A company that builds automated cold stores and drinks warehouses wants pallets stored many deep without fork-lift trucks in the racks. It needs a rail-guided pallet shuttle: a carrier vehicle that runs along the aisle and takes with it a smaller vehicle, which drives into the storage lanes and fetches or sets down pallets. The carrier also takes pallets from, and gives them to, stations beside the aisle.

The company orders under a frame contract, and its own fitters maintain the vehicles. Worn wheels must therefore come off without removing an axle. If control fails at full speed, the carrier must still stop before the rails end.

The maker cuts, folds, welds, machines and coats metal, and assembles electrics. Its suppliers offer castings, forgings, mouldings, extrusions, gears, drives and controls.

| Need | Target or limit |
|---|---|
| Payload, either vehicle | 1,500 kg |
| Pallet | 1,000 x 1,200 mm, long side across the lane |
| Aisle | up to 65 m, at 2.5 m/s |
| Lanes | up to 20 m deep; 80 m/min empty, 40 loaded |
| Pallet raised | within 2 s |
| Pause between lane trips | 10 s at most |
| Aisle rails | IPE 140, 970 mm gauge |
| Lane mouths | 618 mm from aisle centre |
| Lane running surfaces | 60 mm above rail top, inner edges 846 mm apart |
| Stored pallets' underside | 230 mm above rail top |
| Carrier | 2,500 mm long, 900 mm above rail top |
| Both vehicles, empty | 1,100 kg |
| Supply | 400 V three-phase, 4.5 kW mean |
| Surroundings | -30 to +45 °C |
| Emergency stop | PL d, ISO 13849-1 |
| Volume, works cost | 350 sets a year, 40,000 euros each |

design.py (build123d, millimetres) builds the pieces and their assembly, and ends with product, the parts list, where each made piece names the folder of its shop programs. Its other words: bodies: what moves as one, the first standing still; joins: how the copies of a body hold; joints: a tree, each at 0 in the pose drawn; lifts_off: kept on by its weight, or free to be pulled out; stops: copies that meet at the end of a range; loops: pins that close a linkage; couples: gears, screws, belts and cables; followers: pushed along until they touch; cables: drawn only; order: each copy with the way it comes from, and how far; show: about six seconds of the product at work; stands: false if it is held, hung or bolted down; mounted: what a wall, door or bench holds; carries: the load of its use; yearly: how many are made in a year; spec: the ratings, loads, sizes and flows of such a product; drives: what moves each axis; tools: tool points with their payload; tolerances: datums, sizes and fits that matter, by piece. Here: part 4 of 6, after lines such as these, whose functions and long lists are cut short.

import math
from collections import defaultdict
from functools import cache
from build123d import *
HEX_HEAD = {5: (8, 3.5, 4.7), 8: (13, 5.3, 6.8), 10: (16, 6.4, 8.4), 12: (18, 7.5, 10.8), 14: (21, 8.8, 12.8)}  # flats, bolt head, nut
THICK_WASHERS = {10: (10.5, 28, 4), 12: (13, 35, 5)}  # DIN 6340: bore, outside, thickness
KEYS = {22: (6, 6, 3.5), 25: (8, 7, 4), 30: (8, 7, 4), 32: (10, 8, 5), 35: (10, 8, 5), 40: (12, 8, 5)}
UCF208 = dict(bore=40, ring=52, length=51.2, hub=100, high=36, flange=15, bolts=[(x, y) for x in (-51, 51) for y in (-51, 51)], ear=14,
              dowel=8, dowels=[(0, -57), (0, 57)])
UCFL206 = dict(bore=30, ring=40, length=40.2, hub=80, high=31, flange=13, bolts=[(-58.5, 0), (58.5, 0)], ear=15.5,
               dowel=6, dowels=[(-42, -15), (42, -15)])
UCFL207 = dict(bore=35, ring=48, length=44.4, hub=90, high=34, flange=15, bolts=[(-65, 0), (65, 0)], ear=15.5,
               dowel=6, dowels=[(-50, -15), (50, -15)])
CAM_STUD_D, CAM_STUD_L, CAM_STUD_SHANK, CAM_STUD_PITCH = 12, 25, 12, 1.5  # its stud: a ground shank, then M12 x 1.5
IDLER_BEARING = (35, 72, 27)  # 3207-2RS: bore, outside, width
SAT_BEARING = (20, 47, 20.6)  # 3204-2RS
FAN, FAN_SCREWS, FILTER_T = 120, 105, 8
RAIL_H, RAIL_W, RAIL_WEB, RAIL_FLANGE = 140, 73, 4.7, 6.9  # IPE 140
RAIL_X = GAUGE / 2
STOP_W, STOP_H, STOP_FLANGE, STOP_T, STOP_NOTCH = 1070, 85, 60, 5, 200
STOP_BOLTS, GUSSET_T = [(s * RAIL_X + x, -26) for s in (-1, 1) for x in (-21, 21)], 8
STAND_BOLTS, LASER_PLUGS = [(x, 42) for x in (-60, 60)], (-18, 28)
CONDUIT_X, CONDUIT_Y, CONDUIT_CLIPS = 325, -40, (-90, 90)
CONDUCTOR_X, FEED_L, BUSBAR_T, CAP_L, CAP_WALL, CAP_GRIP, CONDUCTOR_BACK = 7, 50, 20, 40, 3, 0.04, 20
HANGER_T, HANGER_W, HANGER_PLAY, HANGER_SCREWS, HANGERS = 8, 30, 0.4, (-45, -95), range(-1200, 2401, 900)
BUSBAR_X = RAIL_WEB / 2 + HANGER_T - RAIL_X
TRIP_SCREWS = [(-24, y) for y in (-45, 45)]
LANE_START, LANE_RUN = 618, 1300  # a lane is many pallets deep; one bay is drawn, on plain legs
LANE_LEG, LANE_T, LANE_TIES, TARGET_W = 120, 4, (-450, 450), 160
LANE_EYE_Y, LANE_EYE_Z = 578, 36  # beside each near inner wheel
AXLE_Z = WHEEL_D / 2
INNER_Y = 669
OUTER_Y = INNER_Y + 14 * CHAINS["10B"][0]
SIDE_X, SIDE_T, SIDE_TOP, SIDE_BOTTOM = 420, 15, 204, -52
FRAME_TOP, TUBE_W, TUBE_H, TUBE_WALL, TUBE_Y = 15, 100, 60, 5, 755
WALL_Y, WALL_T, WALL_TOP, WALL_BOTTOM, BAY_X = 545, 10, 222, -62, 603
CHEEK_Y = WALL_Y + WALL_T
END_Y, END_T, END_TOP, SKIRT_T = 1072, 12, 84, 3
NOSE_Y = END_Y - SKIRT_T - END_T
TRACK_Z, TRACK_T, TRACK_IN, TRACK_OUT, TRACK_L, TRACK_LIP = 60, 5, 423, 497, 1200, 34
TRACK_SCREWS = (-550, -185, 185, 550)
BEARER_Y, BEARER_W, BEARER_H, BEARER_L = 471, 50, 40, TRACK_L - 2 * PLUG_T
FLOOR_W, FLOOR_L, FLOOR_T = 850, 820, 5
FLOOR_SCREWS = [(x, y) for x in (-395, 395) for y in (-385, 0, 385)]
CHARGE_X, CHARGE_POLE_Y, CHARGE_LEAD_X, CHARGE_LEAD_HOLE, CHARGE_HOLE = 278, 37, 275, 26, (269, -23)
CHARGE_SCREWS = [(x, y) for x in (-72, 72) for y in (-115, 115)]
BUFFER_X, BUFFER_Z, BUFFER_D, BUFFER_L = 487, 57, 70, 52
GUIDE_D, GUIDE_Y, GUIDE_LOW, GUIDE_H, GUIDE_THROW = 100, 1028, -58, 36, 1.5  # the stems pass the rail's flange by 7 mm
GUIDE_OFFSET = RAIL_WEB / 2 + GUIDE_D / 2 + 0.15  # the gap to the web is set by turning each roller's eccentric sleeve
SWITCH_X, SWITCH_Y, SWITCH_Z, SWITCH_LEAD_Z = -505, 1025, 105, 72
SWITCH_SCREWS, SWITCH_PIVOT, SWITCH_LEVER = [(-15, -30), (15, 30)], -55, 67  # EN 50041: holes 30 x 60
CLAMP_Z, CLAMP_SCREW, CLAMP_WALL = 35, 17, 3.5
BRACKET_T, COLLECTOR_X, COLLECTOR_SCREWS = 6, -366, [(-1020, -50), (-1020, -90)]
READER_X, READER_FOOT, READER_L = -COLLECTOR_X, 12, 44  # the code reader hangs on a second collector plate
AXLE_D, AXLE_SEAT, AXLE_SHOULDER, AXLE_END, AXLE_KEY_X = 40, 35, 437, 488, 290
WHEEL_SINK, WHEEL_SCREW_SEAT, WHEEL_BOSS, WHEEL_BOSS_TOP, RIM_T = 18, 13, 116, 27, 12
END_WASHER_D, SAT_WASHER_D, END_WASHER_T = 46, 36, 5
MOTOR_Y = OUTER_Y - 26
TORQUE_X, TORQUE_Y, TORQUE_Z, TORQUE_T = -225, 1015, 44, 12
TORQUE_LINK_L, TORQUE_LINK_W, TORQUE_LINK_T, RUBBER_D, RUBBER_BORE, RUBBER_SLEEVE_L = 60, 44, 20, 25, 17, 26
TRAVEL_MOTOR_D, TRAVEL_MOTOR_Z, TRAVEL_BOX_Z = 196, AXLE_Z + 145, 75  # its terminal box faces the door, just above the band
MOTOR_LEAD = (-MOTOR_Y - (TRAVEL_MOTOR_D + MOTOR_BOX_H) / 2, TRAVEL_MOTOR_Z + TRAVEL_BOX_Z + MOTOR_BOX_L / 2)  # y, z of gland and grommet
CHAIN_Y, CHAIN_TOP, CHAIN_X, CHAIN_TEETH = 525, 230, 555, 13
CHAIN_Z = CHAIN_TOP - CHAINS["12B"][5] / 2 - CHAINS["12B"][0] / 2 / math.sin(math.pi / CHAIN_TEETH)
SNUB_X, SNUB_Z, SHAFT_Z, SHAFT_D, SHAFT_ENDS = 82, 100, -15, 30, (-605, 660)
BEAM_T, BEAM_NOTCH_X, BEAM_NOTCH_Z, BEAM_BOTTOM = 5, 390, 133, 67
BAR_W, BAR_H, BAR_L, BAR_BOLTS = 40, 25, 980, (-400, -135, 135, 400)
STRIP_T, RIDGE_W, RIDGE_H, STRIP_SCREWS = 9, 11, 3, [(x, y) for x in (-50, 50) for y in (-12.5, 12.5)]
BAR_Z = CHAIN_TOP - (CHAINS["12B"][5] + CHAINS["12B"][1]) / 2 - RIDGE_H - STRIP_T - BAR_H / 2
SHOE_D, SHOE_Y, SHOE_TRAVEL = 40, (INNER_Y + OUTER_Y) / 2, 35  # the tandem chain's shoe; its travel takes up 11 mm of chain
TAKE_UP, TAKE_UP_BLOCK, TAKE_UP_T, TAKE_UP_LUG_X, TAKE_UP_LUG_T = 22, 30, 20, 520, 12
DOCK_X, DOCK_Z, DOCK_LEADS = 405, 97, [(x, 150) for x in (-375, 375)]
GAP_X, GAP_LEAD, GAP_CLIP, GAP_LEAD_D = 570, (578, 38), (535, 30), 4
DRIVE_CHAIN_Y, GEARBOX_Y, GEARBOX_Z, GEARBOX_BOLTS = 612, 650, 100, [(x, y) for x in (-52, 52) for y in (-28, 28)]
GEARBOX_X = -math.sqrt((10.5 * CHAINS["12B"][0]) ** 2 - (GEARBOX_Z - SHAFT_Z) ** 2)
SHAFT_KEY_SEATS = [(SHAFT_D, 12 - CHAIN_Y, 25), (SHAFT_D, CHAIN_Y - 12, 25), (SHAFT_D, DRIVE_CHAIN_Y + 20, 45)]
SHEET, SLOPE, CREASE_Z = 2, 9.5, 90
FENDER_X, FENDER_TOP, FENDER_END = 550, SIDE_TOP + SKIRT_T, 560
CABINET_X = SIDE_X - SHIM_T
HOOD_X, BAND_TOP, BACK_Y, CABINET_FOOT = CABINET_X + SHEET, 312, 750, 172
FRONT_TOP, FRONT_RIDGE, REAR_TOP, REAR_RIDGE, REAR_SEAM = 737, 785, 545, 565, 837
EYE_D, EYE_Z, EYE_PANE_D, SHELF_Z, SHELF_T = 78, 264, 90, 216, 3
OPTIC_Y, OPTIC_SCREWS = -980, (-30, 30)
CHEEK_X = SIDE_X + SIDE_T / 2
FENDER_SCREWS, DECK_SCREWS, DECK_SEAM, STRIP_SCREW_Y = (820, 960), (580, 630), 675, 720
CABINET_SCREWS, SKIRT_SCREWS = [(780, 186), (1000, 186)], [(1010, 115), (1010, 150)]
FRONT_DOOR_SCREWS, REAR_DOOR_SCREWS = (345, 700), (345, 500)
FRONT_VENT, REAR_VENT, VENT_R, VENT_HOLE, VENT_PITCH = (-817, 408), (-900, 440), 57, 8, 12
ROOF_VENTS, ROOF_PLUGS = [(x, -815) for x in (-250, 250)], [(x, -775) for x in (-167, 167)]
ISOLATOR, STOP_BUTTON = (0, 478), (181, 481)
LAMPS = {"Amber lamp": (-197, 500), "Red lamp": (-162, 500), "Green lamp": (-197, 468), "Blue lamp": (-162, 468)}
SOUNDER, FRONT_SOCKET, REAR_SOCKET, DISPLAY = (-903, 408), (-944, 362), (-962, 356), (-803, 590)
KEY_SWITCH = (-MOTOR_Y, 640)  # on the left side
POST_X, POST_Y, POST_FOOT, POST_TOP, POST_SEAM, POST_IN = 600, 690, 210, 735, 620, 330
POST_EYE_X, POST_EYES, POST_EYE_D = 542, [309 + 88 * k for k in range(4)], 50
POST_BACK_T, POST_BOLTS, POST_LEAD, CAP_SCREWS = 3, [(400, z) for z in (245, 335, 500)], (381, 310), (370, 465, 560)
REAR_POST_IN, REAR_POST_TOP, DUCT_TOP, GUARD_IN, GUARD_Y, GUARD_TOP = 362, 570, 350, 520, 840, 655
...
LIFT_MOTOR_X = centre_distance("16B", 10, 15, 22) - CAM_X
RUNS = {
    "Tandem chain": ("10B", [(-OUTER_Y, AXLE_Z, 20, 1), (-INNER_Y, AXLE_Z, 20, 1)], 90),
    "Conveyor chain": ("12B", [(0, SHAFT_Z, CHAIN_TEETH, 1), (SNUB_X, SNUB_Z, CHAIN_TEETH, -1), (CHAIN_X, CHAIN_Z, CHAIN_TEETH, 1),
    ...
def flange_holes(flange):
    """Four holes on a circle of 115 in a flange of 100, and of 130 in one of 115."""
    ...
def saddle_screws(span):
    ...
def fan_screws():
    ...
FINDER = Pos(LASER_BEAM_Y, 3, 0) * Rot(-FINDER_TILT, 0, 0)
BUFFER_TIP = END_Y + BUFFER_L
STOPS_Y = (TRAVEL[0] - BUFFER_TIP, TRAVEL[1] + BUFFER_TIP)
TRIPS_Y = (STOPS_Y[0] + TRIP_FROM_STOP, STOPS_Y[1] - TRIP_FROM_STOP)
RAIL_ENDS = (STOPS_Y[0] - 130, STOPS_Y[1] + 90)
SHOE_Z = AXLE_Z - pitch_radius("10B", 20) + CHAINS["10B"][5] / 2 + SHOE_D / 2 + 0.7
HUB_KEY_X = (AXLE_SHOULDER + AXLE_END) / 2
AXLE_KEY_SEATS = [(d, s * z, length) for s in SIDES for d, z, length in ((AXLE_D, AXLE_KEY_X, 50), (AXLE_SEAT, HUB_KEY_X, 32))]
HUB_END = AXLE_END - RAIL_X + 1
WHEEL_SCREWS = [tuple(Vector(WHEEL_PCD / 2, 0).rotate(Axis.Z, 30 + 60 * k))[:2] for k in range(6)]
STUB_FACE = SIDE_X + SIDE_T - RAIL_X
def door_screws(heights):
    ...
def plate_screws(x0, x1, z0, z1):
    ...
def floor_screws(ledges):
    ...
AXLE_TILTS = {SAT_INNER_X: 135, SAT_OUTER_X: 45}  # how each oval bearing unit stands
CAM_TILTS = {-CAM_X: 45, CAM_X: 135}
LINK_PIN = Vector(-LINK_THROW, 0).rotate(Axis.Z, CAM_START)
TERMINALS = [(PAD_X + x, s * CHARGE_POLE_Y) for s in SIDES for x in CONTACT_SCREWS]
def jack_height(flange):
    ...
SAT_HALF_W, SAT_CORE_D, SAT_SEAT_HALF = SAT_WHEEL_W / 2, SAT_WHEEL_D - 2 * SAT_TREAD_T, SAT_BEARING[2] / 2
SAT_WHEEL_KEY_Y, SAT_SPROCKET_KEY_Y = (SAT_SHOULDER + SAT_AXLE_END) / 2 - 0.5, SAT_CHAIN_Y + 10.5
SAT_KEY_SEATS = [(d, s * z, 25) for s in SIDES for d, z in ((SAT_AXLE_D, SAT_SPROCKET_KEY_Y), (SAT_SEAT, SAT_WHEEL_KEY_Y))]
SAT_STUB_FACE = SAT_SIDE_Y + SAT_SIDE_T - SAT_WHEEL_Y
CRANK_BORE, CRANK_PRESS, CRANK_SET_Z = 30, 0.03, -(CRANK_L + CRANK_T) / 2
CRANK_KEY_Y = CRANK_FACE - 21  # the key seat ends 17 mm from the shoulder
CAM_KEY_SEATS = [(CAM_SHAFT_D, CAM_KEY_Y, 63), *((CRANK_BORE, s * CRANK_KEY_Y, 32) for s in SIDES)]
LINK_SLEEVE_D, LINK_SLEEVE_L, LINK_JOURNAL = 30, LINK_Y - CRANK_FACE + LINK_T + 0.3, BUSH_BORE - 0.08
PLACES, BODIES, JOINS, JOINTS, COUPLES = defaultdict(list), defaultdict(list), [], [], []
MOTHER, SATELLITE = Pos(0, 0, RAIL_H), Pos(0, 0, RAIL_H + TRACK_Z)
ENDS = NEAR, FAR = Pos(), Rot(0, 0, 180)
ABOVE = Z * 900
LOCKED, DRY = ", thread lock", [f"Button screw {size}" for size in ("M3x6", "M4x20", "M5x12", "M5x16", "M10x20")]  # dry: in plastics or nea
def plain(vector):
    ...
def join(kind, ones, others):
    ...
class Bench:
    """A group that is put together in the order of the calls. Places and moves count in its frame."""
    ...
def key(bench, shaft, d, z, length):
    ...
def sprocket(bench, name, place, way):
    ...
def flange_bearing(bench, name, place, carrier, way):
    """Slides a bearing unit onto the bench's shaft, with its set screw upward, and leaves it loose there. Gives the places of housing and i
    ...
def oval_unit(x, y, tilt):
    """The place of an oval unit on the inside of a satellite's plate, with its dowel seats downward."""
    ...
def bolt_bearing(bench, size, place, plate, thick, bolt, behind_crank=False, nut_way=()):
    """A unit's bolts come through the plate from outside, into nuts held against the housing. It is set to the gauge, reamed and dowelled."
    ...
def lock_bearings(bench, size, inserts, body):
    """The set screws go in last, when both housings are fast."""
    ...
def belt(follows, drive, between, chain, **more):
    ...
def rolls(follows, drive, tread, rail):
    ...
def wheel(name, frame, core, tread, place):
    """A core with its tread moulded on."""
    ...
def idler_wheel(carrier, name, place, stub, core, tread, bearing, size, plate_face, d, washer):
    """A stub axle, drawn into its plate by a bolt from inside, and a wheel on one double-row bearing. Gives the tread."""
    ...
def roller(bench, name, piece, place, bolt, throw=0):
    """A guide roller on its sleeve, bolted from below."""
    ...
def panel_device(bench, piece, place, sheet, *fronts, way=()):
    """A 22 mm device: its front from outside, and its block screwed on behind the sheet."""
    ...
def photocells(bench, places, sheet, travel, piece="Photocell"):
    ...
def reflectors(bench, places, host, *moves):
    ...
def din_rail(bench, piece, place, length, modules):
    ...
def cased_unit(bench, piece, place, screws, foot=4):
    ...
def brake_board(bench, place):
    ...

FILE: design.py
def weld_chassis(mother):
    tubes = mother.put("Long tube", [end * at(SIDE_X - TUBE_W / 2, 0, FRAME_TOP - TUBE_H / 2, -Y, X) for end in ENDS])
    sides = left, right = mother.put("Side plate", [yz(-SIDE_X - SIDE_T)], X * -100) + mother.put("Side plate", [yz(SIDE_X)], X * 100)
    walls = mother.put("Bay wall", [xz(-WALL_Y), xz(CHEEK_Y)], ABOVE)
    join("weld", [right], tubes[:1])
    join("weld", [left], tubes[1:])
    cross_plate = mother.put("Gearbox plate", [xz(GEARBOX_Y)], ABOVE)
    join("weld", walls + cross_plate, tubes + sides)
    bearers = mother.put("Track bearer", [end * at(0, BEARER_Y, FRAME_TOP + BEARER_H / 2, X, Y) for end in ENDS], ABOVE)
    join("weld", bearers, tubes)
    tray = mother.put("Cable tray", [Pos()], Z * -200)
    join("weld", tray, tubes + mother.put("Cable guard", [Pos()], ABOVE))
    for s, end, wall in zip(SIDES, ENDS, walls):
        plate = mother.put("End plate", [end * xz(-NOSE_Y)], Y * s * 100)
        join("weld", plate, sides)
        join("weld", mother.put("Roller block", [Pos(RAIL_X, s * GUIDE_Y, FRAME_TOP)], Z * -200), [right, *plate])
        join("weld", mother.put("Switch plate", [at(SWITCH_X + BRACKET_T * (s < 0), s * SWITCH_Y, SWITCH_Z, X * s, Y * s)], X * -150), plate)
        join("weld", mother.put("Bearing pad", [end * xz(-CHEEK_Y) * Pos(0, SHAFT_Z)], Z * -200), [wall])
        join("weld", mother.put("Tension lug", [Pos(TAKE_UP_LUG_X, s * (CHEEK_Y + TAKE_UP_T / 2), CHAIN_Z) * Rot(0, 0, s * 90)], ABOVE), [wall])
        if end is NEAR:
            join("weld", mother.put("Collector plate", [yz(COLLECTOR_X), yz(READER_X - BRACKET_T)], ABOVE), plate)
            join("weld", mother.put("Torque lug", [at(TORQUE_X - TORQUE_T, -TORQUE_Y, TORQUE_Z - TORQUE_LINK_L, X, Y)], ABOVE), plate)
            join("weld", mother.push("Earth stud", spots(xz(-NOSE_Y), [CHASSIS_EARTH], 0, -Z), 30), plate)

    # plastic and rubber go in when the welding is done
    for end, bearer, duct in zip(ENDS, bearers, tubes):
        join("press", mother.push("Tube plug", [end * at(s * BEARER_L / 2, BEARER_Y, FRAME_TOP + BEARER_H / 2, X * s) for s in SIDES], 30), [bearer])
        mouths = [end * at(SIDE_X - TUBE_W / 2, s * TUBE_Y, FRAME_TOP - TUBE_H / 2, Y * s) for s in SIDES]
        join("press", mother.push("Duct bush", mouths, 15, end.x_axis.direction * -3, ABOVE), [duct])
    join("press", mother.push("Side grommet", [at(-SIDE_X, s * SWITCH_Y, SWITCH_LEAD_Z, X) for s in SIDES], 25, ABOVE), [left])
    for s, side in zip(SIDES, sides):
        join("press", mother.push("Side grommet", [at(s * SIDE_X, *GAP_LEAD, X * -s)], 25, ABOVE), [side])
    join("press", mother.push("Wall grommet", [at(x, GEARBOX_Y, z, Y) for x, z in DOCK_LEADS], 20, ABOVE), cross_plate)
    join("press", mother.push("Wall grommet", [at(CHARGE_HOLE[0], CHEEK_Y, CHARGE_HOLE[1], Y)], 20, -ABOVE), walls[1:])


TRAVEL_GEARBOX = at(-AXLE_KEY_X, -OUTER_Y, AXLE_Z, X, Z)
TRAVEL_MOTOR = Pos(-AXLE_KEY_X, -MOTOR_Y, TRAVEL_MOTOR_Z)
TANDEM_X, SWITCHES = AXLE_KEY_X - 23, ("near switch", "far switch")


def fit_torque_link(mother):
    bench, eyes = Bench("torque link set", MOTHER, "mother"), [at(TORQUE_X, -TORQUE_Y, z, X, Z) for z in (TORQUE_Z, TORQUE_Z - TORQUE_LINK_L)]
    inset = (RUBBER_SLEEVE_L - TORQUE_LINK_T) / 2
    link = bench.put("Torque link", [eyes[1] * Pos(TORQUE_LINK_L / 2, 0, inset)])
    for eye in eyes:
        join("press", bench.unit([("Torque bush", eye * Pos(0, 0, inset)), ("Torque bush sleeve", eye)], X * 40)[:1], link)
    mother.mount(bench, X * 40, -ABOVE)
    mother.push("Washer M12", [eye * Pos(0, 0, RUBBER_SLEEVE_L) for eye in eyes], 5)
    mother.screw("Hex bolt M12x40", [eye * Pos(0, 0, RUBBER_SLEEVE_L + 2.5) for eye in eyes])


def fit_running_gear(mother):
    sprockets = []
    for name, y in (("outer axle", -OUTER_Y), ("inner axle", -INNER_Y)):
        bench, axle = Bench(name + " set", MOTHER, name), at(0, y, AXLE_Z, X, Z)
        bench.put("Drive axle", [axle])
        key(bench, axle, *AXLE_KEY_SEATS[2])
        sprockets.append(sprocket(bench, "Axle sprocket", axle * Pos(0, 0, TANDEM_X), X * 260))
        if y == -OUTER_Y:
            key(bench, axle, *AXLE_KEY_SEATS[0])
            bench.unit([("Travel gearbox", TRAVEL_GEARBOX, "mother"), ("Travel output", TRAVEL_GEARBOX),
                        ("Travel motor", TRAVEL_MOTOR * Rot(0, 0, -90), "mother"),
                        ("Travel brake", TRAVEL_MOTOR * Pos(0, 0, 250), "mother"), ("Travel encoder", TRAVEL_MOTOR * Pos(0, 0, 320), "mother")],
                       X * -400)
            bench.screw("Set screw M6x10", [TRAVEL_GEARBOX * at(0, AXLE_D / 2 + 10, 70, Y)])
        bearings = [flange_bearing(bench, "Axle bearing", at(s * SIDE_X, y, AXLE_Z, X * -s, Z), "mother", X * s * 130) for s in SIDES]
        mother.mount(bench, ABOVE)
        for (place, _), plate in zip(bearings, ("Side plate-1", "Side plate-2")):
            bolt_bearing(mother, UCF208, place, plate, SIDE_T, "Hex bolt M14x45", nut_way=[Y * 55] * (y == -OUTER_Y and place.position.X < 0))
        lock_bearings(mother, UCF208, [insert for _, insert in bearings], name)
        mother.hinge(name, axle)
        for s in SIDES:
            place = at(s * RAIL_X, y, AXLE_Z, X * s, Z)
            mother.put("Key 10x32", [axle * Pos(0, 0, s * HUB_KEY_X)], Z * 150, body=name)
            mother.push("Wheel hub", [place], 120, body=name)
            mother.push("End washer", [place * Pos(0, 0, HUB_END)], 60, body=name)
            mother.screw("Hex bolt M12x25", [place * Pos(0, 0, HUB_END + END_WASHER_T)], body=name)
            tyre = wheel(f"{name} wheel {1 + (s > 0)}", MOTHER, "Drive wheel", "Drive tread", place)
            BODIES[name] += BODIES.pop(tyre.body)
            mother.mount(tyre, X * s * 120)
            mother.screw("Cap screw M10x25", spots(place, WHEEL_SCREWS, WHEEL_SCREW_SEAT), body=name)
    fit_torque_link(mother)
    rolls("outer axle", "travel", "Drive tread-2", "Aisle rail-2")
    mother.put("Tandem shoe", [shoe := at(SIDE_X, -SHOE_Y, SHOE_Z, -X)], X * -12, ABOVE)
    mother.push("Washer M12", [shoe * at(0, 0, -SIDE_T, -Z)], 5)
    mother.screw("Hex bolt M12x35", [shoe * at(0, 0, -SIDE_T - 2.5, -Z)])
    belt("inner axle", "outer axle", sprockets[::-1], mother.chain("Tandem chain", yz(TANDEM_X)))
    for k, (s, y) in enumerate((s, y) for s in SIDES for y in (INNER_Y, OUTER_Y)):
        tread = idler_wheel(mother, name := f"idler wheel {k + 1}", at(s * RAIL_X, y, AXLE_Z, X * s, Z), "Stub axle", "Idler wheel", "Idler tread",
                            "Wheel bearing", IDLER_BEARING,
                            STUB_FACE - SIDE_T, 12, ("End washer", END_WASHER_T))
        rolls(name, "travel", tread, f"Aisle rail-{1 + (s > 0)}")
    for k, (s, side) in enumerate((s, side) for s in SIDES for side in SIDES):
        roller(mother, f"guide roller {k + 1}", "Guide roller", Pos(RAIL_X + side * GUIDE_OFFSET, s * GUIDE_Y, GUIDE_LOW),
               "Hex bolt M12x90", GUIDE_THROW)
    place = Pos(COLLECTOR_X, COLLECTOR_SCREWS[0][0], 0)
    mother.unit([("Collector", place), ("Collector shoes", place)], Z * -200)
    mother.screw("Hex bolt M8x16", spots(yz(COLLECTOR_X), COLLECTOR_SCREWS, BRACKET_T))
    mother.push("Cable clamp", [clamp := at(COLLECTOR_X, COLLECTOR_SCREWS[0][0], CLAMP_Z, -X, -Y)], 25)
    mother.screw("Button screw M5x10", [clamp * Pos(CLAMP_SCREW, 0, 4)])
    mother.put("Code reader", [Pos(READER_X, COLLECTOR_SCREWS[0][0], 0)], Z * -200)
    mother.screw("Hex bolt M8x16", spots(yz(READER_X), COLLECTOR_SCREWS, -BRACKET_T, -Z))
    mother.push("Cable clamp", [clamp := at(READER_X, COLLECTOR_SCREWS[0][0], CLAMP_Z, X, -Y)], 25)
    mother.screw("Button screw M5x10", [clamp * Pos(CLAMP_SCREW, 0, 4)])
    mother.put("Feed tray", [Pos()], Z * 4, Y * -200)
    mother.screw("Button screw M5x10", spots(Pos(), FEED_TRAY_SCREWS, END_TOP + SHEET))
    photocells(mother, [at(s * SIDE_X, -LANE_EYE_Y, LANE_EYE_Z, X * s) for s in SIDES], SIDE_T, 30, "Lane photocell")
    for s, name in zip(SIDES, SWITCHES):
        place = at(SWITCH_X, s * SWITCH_Y, SWITCH_Z, -X, -Y)
        pivot = place * Pos(0, SWITCH_PIVOT)
        mother.unit([("Limit switch", place), ("Limit switch lever", pivot, name)], X * -100)
        mother.hinge(name, pivot * at(0, 0, 30, Z * s), range=[0, 70])
        mother.screw("Cap screw M5x40", spots(place, SWITCH_SCREWS, 34))


CONVEYOR_MOTOR = at(GEARBOX_X + 94, GEARBOX_Y + 92, GEARBOX_Z + 5, X, Y)


def fit_conveyor(mother):
    bench, shaft = Bench("conveyor shaft set", MOTHER, "conveyor shaft"), at(0, 0, SHAFT_Z, Y, Z)
    bench.put("Conveyor shaft", [shaft])
    drivers, bearings = [], []
    for s, seat in zip(SIDES, SHAFT_KEY_SEATS):
        key(bench, shaft, *seat)
        drivers.append(sprocket(bench, "Conveyor sprocket", at(0, s * CHAIN_Y, SHAFT_Z, Y * -s, Z), Y * s * 200))
        bearings.append(flange_bearing(bench, "Shaft bearing", at(0, s * (CHEEK_Y + BRACKET_T), SHAFT_Z, Y * s, X), "mother", Y * s * 150))
    key(bench, shaft, *SHAFT_KEY_SEATS[2])
    driven = sprocket(bench, "Conveyor drive sprocket", shaft * Pos(0, 0, DRIVE_CHAIN_Y), Y * 80)
    mother.mount(bench, Z * -300)
    mother.screw("Hex bolt M14x30", [seat for place, _ in bearings for seat in spots(place, UCFL206["bolts"], UCFL206["flange"])])
    lock_bearings(mother, UCFL206, [insert for _, insert in bearings], "conveyor shaft")
    mother.hinge("conveyor shaft", shaft)

    bench, flange = Bench("conveyor drive", MOTHER, "conveyor"), at(GEARBOX_X, GEARBOX_Y, GEARBOX_Z, -Y, X)
    output = flange * Rot(0, 0, chain_run(*RUNS["Conveyor drive chain"])[1][1])
    bench.unit([("Conveyor gearbox", flange, "mother"), ("Conveyor output", output), ("Conveyor motor", CONVEYOR_MOTOR, "mother"),
                ("Conveyor brake", CONVEYOR_MOTOR * Pos(0, 0, 230), "mother"), ("Conveyor encoder", CONVEYOR_MOTOR * Pos(0, 0, 290), "mother")])
    pinion = sprocket(bench, "Conveyor drive sprocket", output * Pos(0, 0, GEARBOX_Y - DRIVE_CHAIN_Y), Y * -80)
    mother.mount(bench, ABOVE)
    mother.push("Washer M10", spots(flange, GEARBOX_BOLTS, WALL_T), 5)
    mother.push("Hex bolt M10x30" + LOCKED, spots(flange, GEARBOX_BOLTS, WALL_T + 2), 300)
    mother.hinge("conveyor", at(GEARBOX_X, GEARBOX_Y, GEARBOX_Z, Y))
    belt("conveyor shaft", "conveyor", [driven, pinion], mother.chain("Conveyor drive chain", xz(DRIVE_CHAIN_Y)))

    _, wheels, _ = RUNS["Conveyor chain"]
    for s, driver in zip(SIDES, drivers):
        idlers = {}
        for (x, z, _, sense), gap in list(zip(wheels, chain_run(*RUNS["Conveyor chain"])[1]))[1:]:
            place, name = at(x, s * CHAIN_Y, z, Y, clock(gap)), f"chain idler {len(PLACES['Idler sprocket']) + 1}"
            idlers[name] = mother.unit([("Idler sprocket", place, name), ("Idler sleeve", place)], ABOVE)[0], sense
            mother.hinge(name, place)
        mother.put("Chain bar", [Pos(0, s * CHAIN_Y, BAR_Z)], ABOVE)
        inside = CHAIN_Y - BAR_W / 2 - BEAM_T
        mother.put("Chain beam", [xz(s * inside + BEAM_T * (s > 0))], ABOVE)
        mother.screw("Button screw M10x55",
                     [at(x, s * inside, z, Y * -s) for x,
                      z in [(-CHAIN_X, CHAIN_Z), (-SNUB_X, SNUB_Z), (SNUB_X, SNUB_Z), *((x, BAR_Z) for x in BAR_BOLTS)]])
        mother.put("Wear strip", [strip := Pos(0, s * CHAIN_Y, BAR_Z + BAR_H / 2)], ABOVE)
        mother.screw("Countersunk screw M4x16", spots(strip, STRIP_SCREWS, STRIP_T))
        chain = mother.chain("Conveyor chain", xz(s * CHAIN_Y))
        mother.put("Tension block", [Pos(CHAIN_X, s * (CHEEK_Y + TAKE_UP_T / 2), CHAIN_Z)], ABOVE)
        mother.screw("Button screw M10x70", [at(CHAIN_X, s * inside, CHAIN_Z, Y * -s)])
        jack = at(0, s * (CHEEK_Y + TAKE_UP_T / 2), CHAIN_Z, -X)
        mother.put("Nut M8", [jack * Pos(0, 0, TAKE_UP_LUG_T / 2 - TAKE_UP_LUG_X)], ABOVE)
        mother.push("Hex bolt M8x50", [jack * Pos(0, 0, TAKE_UP_BLOCK / 2 + 50 - CHAIN_X)], 36, ABOVE)
        for name, (idler, sense) in idlers.items():
            belt(name, "conveyor shaft", [idler, driver], chain, **({"crossed": True} if sense < 0 else {}))


def fit_bay(mother):
    photocells(mother, [at(s * DOCK_X, CHEEK_Y, DOCK_Z, -Y) for s in SIDES], WALL_T, 20, "Distance photocell")
    photocells(mother, [at(s * GAP_X, CHEEK_Y, DOCK_Z, -Y) for s in SIDES], WALL_T, 20, "Gap photocell")
    reflectors(mother, [at(s * GAP_X, -WALL_Y, DOCK_Z, Y, Z) for s in SIDES], ["Bay wall-1"])
    mother.push("Cable clip", clips := [at(s * GAP_CLIP[0], CHEEK_Y, GAP_CLIP[1], Y, Z) for s in SIDES], 15)
    mother.screw("Button screw M5x10", [clip * Pos(CLAMP_SCREW, 0, 4) for clip in clips])
    mother.put("Floor plate", [floor := Pos(0, 0, FRAME_TOP)], ABOVE)
    mother.screw("Countersunk screw M5x10", spots(floor, FLOOR_SCREWS, FLOOR_T))
    place = floor * Pos(CHARGE_X, 0, FLOOR_T)
    mother.unit([("Charging block", place), ("Charging brushes", place)], ABOVE)
    mother.screw("Countersunk screw M5x10", spots(place, CHARGE_SCREWS, 5))
    for end in ENDS:
        mother.put("Track", [track := end * Pos(0, 0, TRACK_Z)], ABOVE)
        mother.screw("Countersunk screw M5x10", spots(track, [(x, BEARER_Y) for x in TRACK_SCREWS]))


def fit_lower_covers(mother, end):
    outward = end.y_axis.direction * -1
    mother.put("Skirt", [end], outward * 200)
    for y, z in SKIRT_SCREWS:
        mother.put("Shim", [end * at(s * CABINET_X, -y, z, X * s, -Z) for s in SIDES], ABOVE)
    mother.screw("Button screw M6x16", [end * at(s * (CABINET_X - SKIRT_T), -y, z, X * -s) for s in SIDES for y, z in SKIRT_SCREWS])
    for piece in ("Right fender", "Left fender"):
        mother.put(piece, [end], ABOVE)
    mother.screw("Button screw M6x16", spots(end, [(s * CHEEK_X, -y) for s in SIDES for y in FENDER_SCREWS], FENDER_TOP))
    mother.push("Buffer", [end * at(s * BUFFER_X, -END_Y, BUFFER_Z, -Y) for s in SIDES], 40)
    mother.put("Deck strip", [end], ABOVE)
    mother.screw("Button screw M6x16", spots(end, [(s * CHEEK_X, -STRIP_SCREW_Y) for s in SIDES], FENDER_TOP + SHEET))


PANEL = xz(-PLATE_Y)


def front_panel():
    bench = Bench("front panel", MOTHER, "mother")
    bench.put("Front backplate", [PANEL * Pos(0, 0, -PLATE_T)])
    din_rail(bench, "Long DIN rail", PANEL * Pos(*UPPER_RAIL[:2]), UPPER_RAIL[2], {name: size[0] - UPPER_RAIL[0] for name, size in MODULES.items()})
    din_rail(bench, "Short DIN rail", PANEL * Pos(*LOWER_RAIL[:2]), LOWER_RAIL[2], {"Terminal strip": 0, "Stop sender": SENDER_X - LOWER_RAIL[0]})
    for piece, origin in zip(("Travel inverter", "Conveyor inverter"), INVERTERS):
        cased_unit(bench, piece, PANEL * Pos(*origin), INVERTER_SCREWS)
    brake_board(bench, PANEL * Pos(*MOTHER_BOARD))
    return bench


def rear_panel():
    bench = Bench("rear panel", MOTHER * FAR, "mother")
    bench.put("Rear backplate", [PANEL * Pos(0, 0, -PLATE_T)])
    for piece, origin, screws in (("Charger", CHARGER, CHARGER_SCREWS), ("Braking resistor", RESISTOR, RESISTOR_SCREWS),
                                  ("Access point", ACCESS_POINT, ACCESS_SCREWS), ("Remote inputs", REMOTE_IO, ACCESS_SCREWS)):
        cased_unit(bench, piece, PANEL * Pos(*origin), screws)
    return bench


def cabinet_shell(name, end, door, ledges):
    """What both cabinets have: clinch nuts, the band that is spot-welded round the foot, an earth stud, and a ledge on each wall that the floor meets."""
    bench = Bench(name.lower() + " housing", MOTHER * end, "mother")
    bench.shell = bench.put(name + " cabinet", [Pos()])
    join("press", bench.push("Clinch nut M5", [place * at(0, 0, -2 * SHEET, -Z) for place in door_screws(door)], 10), bench.shell)
    join("press", bench.push("Clinch nut M6", [at(s * (CABINET_X - SHEET), -y, z, X * -s) for s in SIDES for y, z in CABINET_SCREWS], 10), bench.shell)
    bench.band = bench.put(name + " band", [Pos()], Y * -400)
    join("weld", bench.band + bench.push("Earth stud", spots(xz(-BACK_Y - SHEET), [CABINET_EARTH]), 30), bench.shell)
    for x in ledges:
        join("weld", bench.put("Floor ledge", [Pos(x, LEDGE_Y, CABINET_FLOOR)], X * math.copysign(20, -x), Z * -200), bench.shell)
    return bench


def wire_cabinet(bench, panel, plate, vent, fan_side):
    """The wired backplate, and a fan that blows in through a filter."""
    bench.screw("Button screw M5x25", spots(xz(-BACK_Y), plate_screws(*plate), 0, -Z))
    bench.push("Spacer 5x10", spots(xz(-BACK_Y - SHEET), plate_screws(*plate)), 30)
    bench.mount(panel, Y * -20, Z * -900)
    for seat in spots(PANEL, plate_screws(*plate)):
        bench.push("Nut M5", [seat], 15)
    fan = at(fan_side * (CABINET_X - SHEET), *vent, X * -fan_side)
    bench.push("Fan filter", [fan], 10, Y * -300)
    bench.push("Fan", [fan * Pos(0, 0, FILTER_T)], 10, Y * -300)
    bench.screw("Button screw M4x20", spots(fan, fan_screws(), -SHEET, -Z))


def close_floor(bench, piece, ledges, entries):
    floor = Bench(piece.lower() + " set", bench.frame, "mother")
    sheet = floor.put(piece, [under := Pos(0, 0, CABINET_FLOOR - SHEET)])
    join("snap", floor.push("Cable entry", spots(under, entries, SHEET), 20), sheet)
    bench.mount(floor, Z * -200)
    bench.screw("Button screw M5x8", spots(under, floor_screws(ledges), 0, -Z))


def covered_post(name, frame, piece, cover_piece, s):
    """The cover takes its clinch nuts before it is welded to the post."""
    bench = Bench(name, frame, "mother")
    bench.cover = bench.put(cover_piece, [xz(POST_BACK_T - BACK_Y) if s > 0 else at(0, -BACK_Y, 0, Y, -X)])
    join("press", bench.push("Clinch nut M6", [at(s * x, POST_BACK_T - BACK_Y, z, Y) for x, z in POST_BOLTS], 10), bench.cover)
    bench.post = bench.put(piece, [Pos()], Y * 100)
    join("weld", bench.post, bench.cover)
    return bench


def bolt_posts(bench):
    for s in SIDES:
        bench.screw("Button screw M6x16", [at(s * x, -BACK_Y - SHEET, z, -Y) for x, z in POST_BOLTS], X * -s * 27, -ABOVE)
    join("press", bench.push("Large grommet", [at(s * POST_LEAD[0], -BACK_Y - SHEET, POST_LEAD[1], -Y) for s in SIDES], 15), bench.shell)


def front_housing():
    bench = cabinet_shell("Front", NEAR, FRONT_DOOR_SCREWS, FRONT_LEDGES[1:])
    wall, isolator = Bench("partition set", MOTHER, "mother"), on_slope(*ISOLATOR) * Pos(0, 0, -ISOLATOR_BACK)
    partition = wall.put("Partition", [yz(PARTITION_X)])
    join("weld", wall.put("Floor ledge", [Pos(FRONT_LEDGES[0], LEDGE_Y, CABINET_FLOOR)], X * 50) + wall.put("Isolator bracket", [isolator], X * 50), partition)
    bench.mount(wall, Z * -700)
    join("weld", partition, bench.shell)
    join("weld", bench.put("Optic shelf", [shelf := Pos(0, OPTIC_Y, SHELF_Z)], Z * -200), bench.band)
    join("weld", bench.put("Drip tray", [Pos(ROOF_VENTS[1][0], 0)], Z * -700), bench.shell)
    join("snap", bench.push("Cable entry", [at(PARTITION_X, *PARTITION_ENTRY, -X, Z)], 20), partition)
    join("snap", bench.push("Small grommet", [at(PARTITION_X, *MOTOR_LEAD, -X)], 15), partition)
    eye = on_slope(0, EYE_Z) * Pos(0, 0, -SHEET - TAPE_T)
    tape = bench.put("Eye window tape", [eye], Y * 20, Z * 120, Y * -200)
    join("glue", tape, bench.band + bench.put("Eye window", [eye], Y * 20, Z * 120, Y * -200))
    join("glue", bench.put("Door seal", [Pos()], Z * 100), bench.shell)
    wire_cabinet(bench, front_panel(), FRONT_PLATE, FRONT_VENT, 1)
    cased_unit(bench, "Isolator block", isolator, ISOLATOR_SCREWS)
    bench.put("Optical unit", [shelf], Z * 110, Y * -200)
    bench.screw("Button screw M5x10", spots(shelf, [(x, 0) for x in OPTIC_SCREWS], -SHELF_T, -Z))
    for s, piece in zip(SIDES, ("Left post", "Right post")):
        post = covered_post(piece.lower() + " set", MOTHER, piece, "Post cover", s)
        seats = [Pos(s * x, -(POST_Y + BACK_Y) / 2, POST_TOP) for x in CAP_SCREWS]
        join("press", post.push("Clinch nut M5", [seat * at(0, 0, -2 * SHEET, -Z) for seat in seats], 10, Y * -100), post.post)
        eyes = [at(s * POST_EYE_X, -POST_Y - SHEET, z, Y) for z in POST_EYES]
        photocells(post, eyes[1:3], SHEET, 120)
        photocells(post, eyes[::3], SHEET, 120, "Distance photocell")  # nothing faces these two; they are set to see no further than 1300 mm
        reflectors(post, [at(s * POST_SLOT_X, -POST_Y, SLOT_Z, Y)], post.post)
        post.put("Post cap", [Pos(s * (POST_X + POST_IN) / 2, 0, 0)], Z * 200)
        post.screw("Button screw M5x10", seats)
        bench.mount(post, Y * 200)
    bolt_posts(bench)
    reflectors(bench, [at(s * DUCT_SLOT_X, -BACK_Y, SLOT_Z + 15, Y, Z) for s in SIDES], bench.shell)
    panel_device(bench, "Sounder", at(CABINET_X, *SOUNDER, X), SHEET)
    panel_device(bench, "Key switch", at(-CABINET_X, *KEY_SWITCH, -X), SHEET)
    panel_device(bench, "Service socket", at(CABINET_X, *FRONT_SOCKET, X), SHEET)
    join("snap", bench.push("Display", [at(CABINET_X, *DISPLAY, X)], 60), bench.shell)
    join("snap", bench.push("Roof plug", [Pos(x, y, FRONT_TOP) for x, y in ROOF_PLUGS], 30), bench.shell)
    close_floor(bench, "Front floor", FRONT_LEDGES, FRONT_ENTRIES)
    return bench


def rear_housing():
    bench = cabinet_shell("Rear", FAR, REAR_DOOR_SCREWS, REAR_LEDGES)
    wire_cabinet(bench, rear_panel(), REAR_PLATE, REAR_VENT, -1)
    frame = Bench("sensor frame", bench.frame, "mother")
    duct = frame.put("Sensor duct", [Pos()])
    for s, hand in zip(SIDES, ("Right", "Left")):
        post = covered_post(hand.lower() + " rear post set", bench.frame, hand + " rear post", "Rear post cover", s)
        join("snap", post.push("Small grommet", [Pos(s * ANTENNA_LEAD_X, -(POST_Y + BACK_Y) / 2, REAR_POST_TOP)], 15), post.post)
        join("weld", post.put(hand + " guard", [Pos()], Z * 500), post.cover)
        join("weld", duct, post.post)
        frame.mount(post, X * s * 100)
        reflectors(frame, [at(s * REAR_EYE[0], POST_BACK_T - BACK_Y, REAR_EYE[1], Y)], post.cover, 10, Z * -300)
        photocells(frame, [at(s * x, -POST_Y - SHEET, SLOT_Z, Y) for x in (POST_SLOT_X, DUCT_SLOT_X)], SHEET, 120)
        reflectors(frame, [at(s * REFLECTOR[0], -POST_Y, REFLECTOR[1], Y)], post.post)
        antenna = at(s * (POST_X - SHEET), -ANTENNA[0], ANTENNA[1], X * -s, -Y)
        frame.put("Antenna", [antenna], Y * -200)
        frame.screw("Button screw M5x12", spots(antenna, [(x, 0) for x in ANTENNA_SCREWS], -SHEET, -Z))
    bench.mount(frame, Y * 200)
    bolt_posts(bench)
    join("snap", bench.push("Small grommet", [at(s * DUCT_SLOT_X, -BACK_Y - SHEET, SLOT_Z, -Y) for s in SIDES], 15), bench.shell)
    panel_device(bench, "Service socket", at(-CABINET_X, *REAR_SOCKET, -X), SHEET)
    close_floor(bench, "Rear floor", REAR_LEDGES, REAR_ENTRIES)
    return bench


def earthed_door(name, end):
    bench = Bench(name.lower() + " door set", MOTHER * end, "mother")
    join("weld", bench.put(name + " door", [Pos()]), bench.push("Earth stud", [on_slope(*DOOR_EARTH) * at(0, 0, -SHEET, -Z)], 30))
    return bench


def front_door():
    bench = earthed_door("Front", NEAR)
    handle = on_slope(*ISOLATOR)
    bench.unit([("Isolator", handle), ("Isolator knob", handle)], handle.z_axis.direction * 60)
    bench.push("Isolator nut", [handle * at(0, 0, -SHEET, -Z)], 30)
    panel_device(bench, "Stop button", on_slope(*STOP_BUTTON), SHEET, "Stop button head")
    for piece, place in LAMPS.items():
        bench.push(piece, [on_slope(*place)], 40)
    bench.push("Lamp nut", [on_slope(*place) * at(0, 0, -SHEET, -Z) for place in LAMPS.values()], 30)
    return bench


def build_mother():
    mother = Bench("mother vehicle", MOTHER, "mother")
    weld_chassis(mother)
    fit_running_gear(mother)
    fit_bay(mother)
    fit_conveyor(mother)
    for end, housing in zip(ENDS, (front_housing, rear_housing)):
        fit_lower_covers(mother, end)
        mother.mount(housing(), ABOVE)
        for y, z in reversed(CABINET_SCREWS):
            mother.put("Shim", [end * at(s * CABINET_X, -y, z, X * s, -Y) for s in SIDES], end.y_axis.direction * (y - DECK_SEAM + 12), ABOVE)
        mother.screw("Button screw M6x30", [end * at(s * (SIDE_X + SIDE_T), -y, z, X * s) for s in SIDES for y, z in CABINET_SCREWS])
        mother.put("Deck cover", [end], ABOVE)
        mother.screw("Button screw M6x16", spots(end, [(s * CHEEK_X, -y) for s in SIDES for y in DECK_SCREWS], FENDER_TOP + SHEET))
    mother.mount(front_door(), Y * -400)
    mother.mount(earthed_door("Rear", FAR), Y * 400)
    mother.screw("Button screw M5x10", door_screws(FRONT_DOOR_SCREWS) + [FAR * place for place in door_screws(REAR_DOOR_SCREWS)])
    return mother


SAT_GEARBOX, LIFT_GEARBOX = at(SAT_MOTOR_X, SAT_MOTOR_Y, SAT_AXLE_Z, -Y, X), at(LIFT_MOTOR_X, LIFT_MOTOR_Y, SAT_AXLE_Z, Y, -X)
JACKS = [flange * at(size / 2, jack_height(size), -TAKE_UP_T / 2, X, -Z) for flange, size in ((SAT_GEARBOX, SAT_FLANGE), (LIFT_GEARBOX, LIFT_FLANGE))]
SAT_MOTOR, LIFT_MOTOR = at(SAT_MOTOR_X, SAT_MOTOR_Y + 90, SAT_AXLE_Z, Y, -X), at(LIFT_MOTOR_X, LIFT_MOTOR_Y - 130, SAT_AXLE_Z, -Y, X)
SAT_BRAKE, LIFT_BRAKE = SAT_MOTOR * Pos(0, 0, 150) * Rot(0, 0, -45), LIFT_MOTOR * Pos(0, 0, 150) * Rot(0, 0, 210)
CORNERS, END_FACE = [(sx, sy) for sx in SIDES for sy in SIDES], yz(SAT_BODY / 2)


def weld_satellite_frame(sat):
    base = sat.put("Base plate", [Pos(0, 0, BASE_Z)])
    sides = sat.put("Satellite side", [xz(-SAT_SIDE_Y), xz(SAT_SIDE_Y + SAT_SIDE_T)], ABOVE)
    ribs = sat.put("Rib", [xz(-RIB_Y), xz(RIB_Y + RIB_T)], ABOVE)
    plates = sat.put("Travel motor plate", [SAT_GEARBOX], ABOVE) + sat.put("Lift motor plate", [LIFT_GEARBOX], ABOVE)
    join("weld", sides + ribs + plates, base)
    for jack, plate in zip(JACKS, plates):
        join("weld", sat.put("Tension lug", [jack * Pos(0, 0, JACK_GAP) * Rot(90, 0, 0)], ABOVE), [plate])
    for sx, sy in CORNERS:
        join("weld", sat.put("Corner block", [at(sx * CORNER_AT[0], sy * CORNER_AT[1], 0, Z, X * sx)], ABOVE), [sides[sy > 0]])
    for piece, end in zip(("Control panel", "Plain panel"), ENDS):  # the welding jig holds each panel square
        join("weld", sat.put(piece, [end], end.x_axis.direction * 200), base + sides + ribs)

    # The ribs' ends are tapped through the panels when the welding is done; screws keep these threads for the eye bolts clean
    for end in ENDS:
        sat.screw("Button screw M10x20", spots(end * END_FACE, [(s * COLUMN_Y, RIB_SCREW_Z) for s in SIDES]))
    for jack in JACKS:
        sat.put("Nut M8", [jack * Pos(0, 0, JACK_GAP + TAKE_UP_LUG_T / 2)], ABOVE)
        sat.push("Hex bolt M8x35", [jack * Pos(0, 0, 35)], 37)

def fit_end_faces(sat):
    bumpers = [(s * BUMPER_Y, BUMPER_Z) for s in SIDES]
    for face in (end * END_FACE for end in ENDS):
        laser = face * Pos(0, CONTROLS_Z)
        sat.unit([("End laser", laser), ("Pallet finder", laser * FINDER)], face.z_axis.direction * 80)
        sat.screw("Button screw M5x10", spots(laser, [(x, 0) for x in LASER_SCREWS], 3))
        sat.push("Bumper", spots(face, bumpers), 60)
        sat.push("Cap screw M8x25" + LOCKED, spots(face, bumpers, 11), 70)
        sat.push("Nut M8", spots(face, bumpers, -PANEL_T, -Z), 20)
    for end in ENDS:
        way = end.x_axis.direction * -40, ABOVE  # round the panel's top flange
        panel_device(sat, "Stop button", end * END_FACE * Pos(SAT_STOP_Y, CONTROLS_Z), PANEL_T, "Stop button head", way=way)
        panel_device(sat, "Rescue socket", end * END_FACE * Pos(SAT_SOCKET_Y, CONTROLS_Z), PANEL_T, way=way)
    panel_device(sat, "Start button", END_FACE * Pos(START_Y, CONTROLS_Z), PANEL_T, way=(X * -40, ABOVE))
    join("snap", sat.push("Panel plug", spots(END_FACE, SAT_PLUGS), 30), ["Control panel-1"])
    for k, s in enumerate(SIDES, 1):
        join("glue", sat.push("Side tag", [at(0, s * (SAT_SIDE_Y + SAT_SIDE_T), SIDE_TAG[2], Y * s)], 30), [f"Satellite side-{k}"])
    join("press", sat.push("Panel grommet", [END_FACE * Pos(*SAT_LEAD)], 20), ["Control panel-1"])
    sat.push("Antenna", [antenna := END_FACE * Pos(0, SAT_ANTENNA_Z)], 60)
    sat.screw("Button screw M5x16", spots(antenna, [(x, 0) for x in ANTENNA_SCREWS], -PANEL_T, -Z), X * -60, ABOVE)


def gearmotor(sat, name, body, flange, size, run, chain_y, parts):
    """A planetary gearmotor with its sprocket, lowered into the slot of its plate. Gives the sprocket."""
    bench, out = Bench(name.lower() + " drive", SATELLITE, body), flange.z_axis.direction
    output = at(*flange.position, out, clock(chain_run(*RUNS[run])[1][1]))
    bench.unit([(name + " gearbox", flange, "satellite"), (name + " output", output),
                *((f"{name} {part}", place, "satellite") for part, place in parts.items())])
    pinion = sprocket(bench, name + " motor sprocket", output * Pos(0, 0, abs(chain_y - flange.position.Y)), out * 60)
    sat.mount(bench, ABOVE)
    sat.push("Washer M8", spots(flange, flange_holes(size), MOTOR_PLATE_T), 13)
    for seat in spots(flange, flange_holes(size), MOTOR_PLATE_T + 1.6):  # only the low heads stand on the chain's side; the flange is tapped
        sat.screw("Hex bolt M8x25", [seat], *[Z * -14, X * -seat.position.X] * (seat.position.Z < SAT_AXLE_Z))
    sat.hinge(body, at(*flange.position, -Y))
    return pinion


def fit_satellite_travel(sat):
    tandem = []
    for name, x in (("satellite inner axle", SAT_INNER_X), ("satellite outer axle", SAT_OUTER_X)):
        bench, axle = Bench(name + " set", SATELLITE, name), at(x, 0, SAT_AXLE_Z, Y, Z)
        bench.put("Satellite axle", [axle])
        key(bench, axle, *SAT_KEY_SEATS[2])
        tandem.append(sprocket(bench, "Satellite tandem sprocket", axle * Pos(0, 0, SAT_CHAIN_Y), Y * 280))
        if x == SAT_INNER_X:
            key(bench, axle, *SAT_KEY_SEATS[0])
            driven = sprocket(bench, "Satellite drive sprocket", at(x, -SAT_CHAIN_Y, SAT_AXLE_Z, -Y, Z), Y * -280)
        bearings = [flange_bearing(bench, "Satellite axle bearing", oval_unit(x, s * SAT_SIDE_Y, AXLE_TILTS[x]), "satellite", Y * s * 120) for s in SIDES]
        sat.mount(bench, ABOVE)
        for k, (place, _) in enumerate(bearings, 1):
            bolt_bearing(sat, UCFL206, place, f"Satellite side-{k}", SAT_SIDE_T, "Hex bolt M14x45")
        lock_bearings(sat, UCFL206, [insert for _, insert in bearings], name)
        sat.hinge(name, axle)
        for s in SIDES:
            place, seat = at(x, s * SAT_WHEEL_Y, SAT_AXLE_Z, Y * s, Z), SAT_HALF_W - SAT_RECESS
            sat.put("Key 8x25", [axle * Pos(KEYS[SAT_SEAT][2] - KEYS[SAT_AXLE_D][2] + (SAT_SEAT - SAT_AXLE_D) / 2, 0, s * SAT_WHEEL_KEY_Y)],
                    Z * 150, body=name)
            tyre = wheel(f"{name} wheel {1 + (s > 0)}", SATELLITE, "Satellite drive wheel", "Satellite drive tread", place)
            BODIES[name] += BODIES.pop(tyre.body)
            sat.mount(tyre, Y * s * 100)
            sat.push("Satellite end washer", [place * Pos(0, 0, seat)], 40, body=name)
            sat.screw("Hex bolt M10x20", [place * Pos(0, 0, seat + END_WASHER_T)], body=name)
    parts = {"motor": SAT_MOTOR, "brake": SAT_BRAKE, "encoder": SAT_BRAKE * Pos(0, 0, 45)}
    pinion = gearmotor(sat, "Satellite", "satellite motor", SAT_GEARBOX, SAT_FLANGE, "Satellite drive chain", -SAT_CHAIN_Y, parts)
    rolls("satellite inner axle", "satellite travel", "Satellite drive tread-2", "Track-1")
    belt("satellite motor", "satellite inner axle", [pinion, driven], sat.chain("Satellite drive chain", xz(-SAT_CHAIN_Y)))
    sat.put("Satellite shoe", [shoe := Pos(*SAT_SHOE, BASE_TOP)], ABOVE)
    sat.screw("Button screw M5x10", spots(shoe, SAT_SHOE_SCREWS, 4))
    belt("satellite outer axle", "satellite inner axle", tandem[::-1], sat.chain("Satellite tandem chain", xz(SAT_CHAIN_Y)))
    for k, (s, x) in enumerate((s, x) for s in SIDES for x in (SAT_INNER_X, SAT_OUTER_X)):
        tread = idler_wheel(sat, name := f"satellite idler {k + 1}", at(-x, s * SAT_WHEEL_Y, SAT_AXLE_Z, Y * s, Z), "Satellite stub",
                            "Satellite idler wheel", "Satellite idler tread",
                            "Satellite bearing", SAT_BEARING, SAT_STUB_FACE - SAT_SIDE_T, 10, ("Thick washer M10", THICK_WASHERS[10][2]))
        rolls(name, "satellite travel", tread, f"Track-{1 + (s < 0)}")
    for k, (sx, sy) in enumerate(CORNERS):
        roller(sat, f"corner roller {k + 1}", "Corner roller", at(sx * CORNER_AT[0], sy * CORNER_AT[1], CORNER_LOW, Z, Y * sx), "Hex bolt M10x40",
               CORNER_THROW)


LOOPS = []


def fit_lift(sat):
    keyway_side, pins = clock(90 + CAM_START), {}
    for name, x in (("lift", -CAM_X), ("second cam", CAM_X)):
        bench, shaft = Bench(name + " shaft set", SATELLITE, name), at(x, 0, SAT_AXLE_Z, Y, keyway_side)
        rod_copy = bench.put("Cam shaft", [shaft])
        sat.hinge(name, at(x, 0, SAT_AXLE_Z, -Y), **({"range": [0, CAM_SWEEP]} if x < 0 else {}))
        if x < 0:
            key(bench, shaft, *CAM_KEY_SEATS[0])
            driven = sprocket(bench, "Cam shaft sprocket", at(x, LIFT_CHAIN_Y, SAT_AXLE_Z, -Y, keyway_side), Y * 200)
        bearings = []
        for s in SIDES:
            bearings.append(flange_bearing(bench, "Cam bearing", oval_unit(x, s * RIB_Y, CAM_TILTS[x]), "satellite", Y * s * 120))
            bench.put("Key 8x32", [shaft * Pos(0, 0, s * CRANK_KEY_Y)], keyway_side * 60)
            crank = at(x, s * CRANK_FACE, SAT_AXLE_Z, Y * s, keyway_side)
            join("press", bench.push("Cam crank", [crank], 80), rod_copy)
            bench.screw("Set screw M6x10", [crank * at(0, (CRANK_BORE + CRANK_PRESS) / 2 + 10, CRANK_SET_Z, Y)])
            stud, roller_name = crank * Pos(-CAM_THROW, 0), f"cam roller {len(PLACES['Cam roller']) + 1}"
            bench.unit([("Cam roller stud", stud), ("Cam roller", stud, roller_name)], Y * s * 40)
            bench.screw("Set screw M6x10", [stud * at(-CAM_STUD_D / 2 - 10, 0, -CAM_STUD_SHANK / 2, -X)])
            bench.hinge(roller_name, stud)
            pins[s, x] = at(x + LINK_PIN.X, s * CRANK_FACE, SAT_AXLE_Z + LINK_PIN.Y, Y * s, X)
        sat.mount(bench, ABOVE)
        for k, (place, _) in enumerate(bearings, 1):
            bolt_bearing(sat, UCFL207, place, f"Rib-{k}", RIB_T, "Cap screw M14x50", True)
        lock_bearings(sat, UCFL207, [insert for _, insert in bearings], name)
    for s, name in zip(SIDES, ("near link", "far link")):
        bench, eye = Bench(name + " set", SATELLITE, name), Pos(0, 0, LINK_Y - CRANK_FACE)
        bar = bench.put("Link bar", [pins[s, -CAM_X] * eye * Pos(CAM_X, 0)])
        join("press", bench.push("Link bush", [pins[s, x] * eye for x in CAM_TILTS], 30), bar)
        for x, body in ((-CAM_X, "lift"), (CAM_X, "second cam")):
            bench.push("Link sleeve", [pins[s, x]], -50, body=body)
        sat.mount(bench, ABOVE)
        for x, body in ((-CAM_X, "lift"), (CAM_X, "second cam")):
            sat.put("Washer M12", [pins[s, x] * Pos(0, 0, LINK_SLEEVE_L)], ABOVE, body=body)
            sat.push("Hex bolt M12x50" + LOCKED, [pins[s, x] * Pos(0, 0, LINK_SLEEVE_L + 2.5)], 150, body=body)
        plugs = sat.push("Side plug", [pins[s, x] * Pos(0, 0, SAT_SIDE_Y + SAT_SIDE_T - CRANK_FACE) for x in CAM_TILTS], 30)
        join("snap", plugs, [f"Satellite side-{1 + (s > 0)}"])
        sat.put("Link stop", [stop := at(-CAM_X, s * SAT_SIDE_Y, LINK_STOP_Z, Y * -s, X * s)], ABOVE)
        sat.screw("Hex bolt M10x30", spots(stop, LINK_STOP_BOLTS, -SAT_SIDE_T, -Z))
        sat.hinge(name, pins[s, -CAM_X] * eye, "lift")
        LOOPS.append({"between": [name, "second cam"], "at": plain((SATELLITE * pins[s, CAM_X] * eye).position), "axis": [0, s, 0]})
    pinion = gearmotor(sat, "Lift", "lift motor", LIFT_GEARBOX, LIFT_FLANGE, "Lift chain", LIFT_CHAIN_Y, {"motor": LIFT_MOTOR, "brake": LIFT_BRAKE})
    belt("lift motor", "lift", [pinion, driven], sat.chain("Lift chain", xz(LIFT_CHAIN_Y)))


LUG_Z = BASE_TOP + TERMINAL_BUSH_T + HEX_HEAD[8][2]
LUGS = [Pos(*TERMINALS[0], LUG_Z) * Rot(0, 0, 110), Pos(*TERMINALS[2], LUG_Z) * Rot(0, 0, 90)]  # minus, plus


def fit_satellite_electrics(sat):
    floor, pad = Pos(0, 0, BASE_TOP), at(PAD_X, 0, BASE_Z, -Z)
    sat.push("Contact pad", [pad], 100)
    sat.screw("Countersunk screw M5x12", spots(pad, PAD_SCREWS, PAD_T))
    for k, plate in enumerate(spots(pad, [(0, s * CHARGE_POLE_Y) for s in SIDES], PAD_T), 1):
        bench = Bench(f"contact set {k}", SATELLITE, "satellite")
        copper = bench.put("Contact plate", [plate])
        join("solder", bench.push("Terminal stud", spots(plate, [(x, 0) for x in CONTACT_SCREWS], CONTACT_T), -10), copper)
        sat.mount(bench, Z * -100)
    sat.push("Terminal bush", spots(floor, TERMINALS), 35, X * -10)
    sat.push("Terminal nut", spots(floor, TERMINALS, TERMINAL_BUSH_T), 25)
    sat.push("Cable lug", LUGS, 18)  # each lies between two nuts, so that no plastic is in the clamp that carries the current
    sat.push("Spring washer", [lug * Pos(0, 0, LUG_T) for lug in LUGS], 15)
    sat.push("Terminal nut", [lug * Pos(0, 0, LUG_T + 2) for lug in LUGS], 13)
    cased_unit(sat, "Charging diode", floor * Pos(*DIODE), DIODE_SCREWS)
    din_rail(sat, "Satellite DIN rail", floor * Pos(*SAT_RAIL[:2]) * Rot(0, 0, 90), SAT_RAIL[2],
             {name: size[0] for name, size in SAT_MODULES.items()})
    brake_board(sat, floor * Pos(*SAT_BOARD) * Rot(0, 0, -90))
    cased_unit(sat, "Supercapacitor", floor * Pos(*CAPACITOR), CAPACITOR_SCREWS)
    cased_unit(sat, "Lift switch", floor * Pos(*LIFT_SWITCH), LIFT_SWITCH_SCREWS)
    for origin in DRIVERS:
        cased_unit(sat, "Motor driver", floor * Pos(*origin), DRIVER_SCREWS)
    for s in SIDES:
        cased_unit(sat, "Pallet sensor", floor * Pos(s * WINDOW_X, 0), PALLET_SENSOR_SCREWS, PALLET_SENSOR_FOOT)


def fit_saddles(sat):
    """They go on before the drives, which cover some of their screws."""
    for piece, (span, places) in SADDLES.items():
        for x, y, angle in places:
            cased_unit(sat, piece, Pos(x, y, BASE_TOP) * Rot(0, 0, angle), saddle_screws(span), SADDLE_FOOT)


def fit_deck(sat):
    bench, columns = Bench("lifting deck", SATELLITE, "deck"), [Pos(sx * COLUMN_X, sy * COLUMN_Y) for sx, sy in CORNERS]
    tie = bench.put("Deck tie", [at(TIE_X, 0, TIE_Z + TIE_W / 2, Y)])
    for s in SIDES:
        beam = bench.put("Lift beam", [xz(s * LIFT_BEAM_Y + LIFT_BEAM_T * (s > 0))], Y * s * 100)
        seats = [at(sx * COLUMN_X, s * COLUMN_Y, TIE_Z, Z, X * s) for sx in SIDES]
        lugs = bench.push("Guide lug", seats, -100)
        strip = bench.put("Lifting strip", [top := Pos(0, s * DECK_Y)], Z * 100)
        join("weld", tie + lugs + strip, beam)
        join("weld", bench.put("Deck skirt", [xz(s * SAT_W / 2 + SKIRT_T * (s < 0))], Y * s * 50), strip)
        for lug_copy, seat in zip(lugs, seats):
            join("press", bench.push("Guide bush", [seat], -60), [lug_copy])
        bench.put("Tread plate", [top], Z * 100)
        bench.screw("Countersunk screw M4x8", spots(top, TREAD_SCREWS, TREAD_Z))
    sat.mount(bench, ABOVE)
    sat.push("Guide column", [column * Pos(0, 0, COLUMN_SEAT_Z) for column in columns], 200)
    sat.push("Thick washer M10", [column * Pos(0, 0, COLUMN_SEAT_Z + COLUMN_H) for column in columns], 100)
    sat.screw("Hex bolt M10x100", [column * Pos(0, 0, COLUMN_SEAT_Z + COLUMN_H + THICK_WASHERS[10][2]) for column in columns])


def close_satellite(sat):
    bench, top = Bench("satellite lid", SATELLITE, "satellite"), Pos(0, 0, COVER_Z)
    cover = bench.put("Satellite cover", [top])
    join("weld", bench.put("Lid bearer", [yz(x - LID_BEARER_T / 2) for x in LID_BEARERS], Z * -150), cover)  # in stitches
    for s in SIDES:
        tape = bench.push("Window tape", [top * Pos(s * WINDOW_X, 0)], -30)
        join("glue", tape, cover + bench.push("Window", [top * Pos(s * WINDOW_X, 0, -TAPE_T)], -30))
    sat.mount(bench, ABOVE)
    sat.screw("Button screw M5x10", spots(top, [(s * x, y) for s in SIDES for x, y in COVER_SCREWS], COVER_T))


def build_satellite():
    sat = Bench("satellite vehicle", SATELLITE, "satellite")
    for stage in (weld_satellite_frame, fit_saddles, fit_end_faces, fit_lift, fit_satellite_travel, fit_satellite_electrics, fit_deck, close_satellite):
        stage(sat)
    return sat


def commission():
    """On site: the mother rolls onto its rails before the end stops go on, and the satellite is lowered into its bay."""
    site = Bench("site", MOTHER, "aisle")
    BODIES["aisle"] = []
    site.put("Aisle rail", [Pos(s * RAIL_X, 0) for s in SIDES])
    bar, hangers = Pos(BUSBAR_X, 0), [Pos(BUSBAR_X, y) for y in HANGERS]
    site.unit([*((piece, bar) for piece in ("Busbar", "Busbar conductors", "Feed box with gland")),
               *(("Busbar hanger", place) for place in hangers[:-1]), ("Busbar anchor", hangers[-1])], X * 100)
    site.screw("Button screw M5x12", [place * at(-HANGER_T - RAIL_WEB, 0, z, -X) for place in hangers for z in HANGER_SCREWS])
    join("glue", site.put("Code tape", [Pos(RAIL_X - RAIL_WEB / 2, 0)], X * -100), ["Aisle rail-2"])
    site.mount(build_mother(), Y * (RAIL_ENDS[0] - BUFFER_TIP - 50))
    join("press", site.put("Busbar end cap", [bar], Y * -2 * CAP_L), ["Busbar-1"])
    for k, (y, end) in enumerate(zip(STOPS_Y, ENDS), 1):
        bench, stop = Bench(f"end stop {k}", MOTHER, "aisle"), Pos(0, y) * end
        channel = bench.put("End stop", [stop])
        join("weld", bench.put("Stop gusset", [stop * yz(s * RAIL_X - GUSSET_T / 2) for s in SIDES], end.y_axis.direction * -100), channel)
        if end is NEAR:
            bench.put("Conduit", [conduit := stop * Pos(CONDUIT_X, CONDUIT_Y, STOP_T)], Y * -200)
            bench.push("Nut M5", spots(conduit, [(x, 11) for x in CONDUIT_CLIPS], 4), 8, X * -25)
            bench.screw("Button screw M5x16", spots(conduit, [(x, 11) for x in CONDUIT_CLIPS], -STOP_T, -Z))
        site.mount(bench, ABOVE)
        for seat in spots(stop, STOP_BOLTS, -RAIL_FLANGE, -Z):
            x = seat.position.X
            site.put("Nut M10", [seat], X * math.copysign(60, x - math.copysign(RAIL_X, x)))
        site.screw("Hex bolt M10x25", spots(stop, STOP_BOLTS, STOP_T))
    for y in TRIPS_Y:
        site.put("Trip cam", [Pos(-RAIL_X, y, -RAIL_FLANGE)], X * -100)
        site.screw("Countersunk screw M5x12", spots(Pos(-RAIL_X, y), TRIP_SCREWS))
    stop = Pos(0, STOPS_Y[0])
    site.unit([("Laser stand", stop), ("Aisle laser", stop)], Y * -300)
    site.screw("Hex bolt M8x16", spots(stop * xz(0), STAND_BOLTS, 0, -Z))
    for s, lane in zip((1, -1), site.put("Lane", ENDS[:1], X * 300) + site.put("Lane", ENDS[1:], X * -300)):
        reflectors(site, [at(s * (LANE_START + LANE_LEG), -LANE_EYE_Y, LANE_EYE_Z, X * -s, Z)], [lane])
    site.mount(build_satellite(), ABOVE)
    return site.steps


ORDER = commission()


# ---------------------------------------------------------------- wiring
CABLES = []
POWER, MOTOR, SIGNAL, DATA = "black rubber", "#e8731a plastic", "#8a8d90 plastic", "#6a3a9a plastic"
PLUS, MINUS, EARTH, AERIAL, ETHERNET = "#c0281e plastic", "#1d3f9e plastic", "#7fb52a plastic", "#157a80 plastic", "#1f9d45 plastic"


def cable(d, finish, *points, body="mother"):
    """Straight runs with corners rounded to three or four diameters. A coordinate given as ... stays as it was."""
    way = [Vector(points[0])]
    for point in points[1:]:
        way.append(Vector(*(old if new is ... else new for old, new in zip(way[-1], point))))
    way = [((SATELLITE if body == "satellite" else MOTHER) * Pos(p)).position for p in way]
    way = [way[0], *(b for a, b, c in zip(way, way[1:], way[2:]) if (b - a).get_angle(c - b) > 0.1), way[-1]]
    runs = [b - a for a, b in zip(way, way[1:])]
    wanted = [0, *(4 * d * math.tan(math.radians(a.get_angle(b) / 2)) for a, b in zip(runs, runs[1:])), 0]
    share = [min(1, 0.96 * run.length / max(a + b, 1)) for run, a, b in zip(runs, wanted, wanted[1:])]
    through = [(way[0], runs[0])]
    for k, corner in enumerate(way[1:-1]):
        reach = wanted[k + 1] * min(share[k], share[k + 1])
        through += [(corner - runs[k].normalized() * reach, runs[k]), (corner + runs[k + 1].normalized() * reach, runs[k + 1])]
    through.append((way[-1], runs[-1]))
    CABLES.append({"d": d, "finish": finish, "through": [[body, [round(c, 2) for c in p], plain(run.normalized())] for p, run in through]})


def to_x(x):
    return x, ..., ...


def to_y(y):
    return ..., y, ...
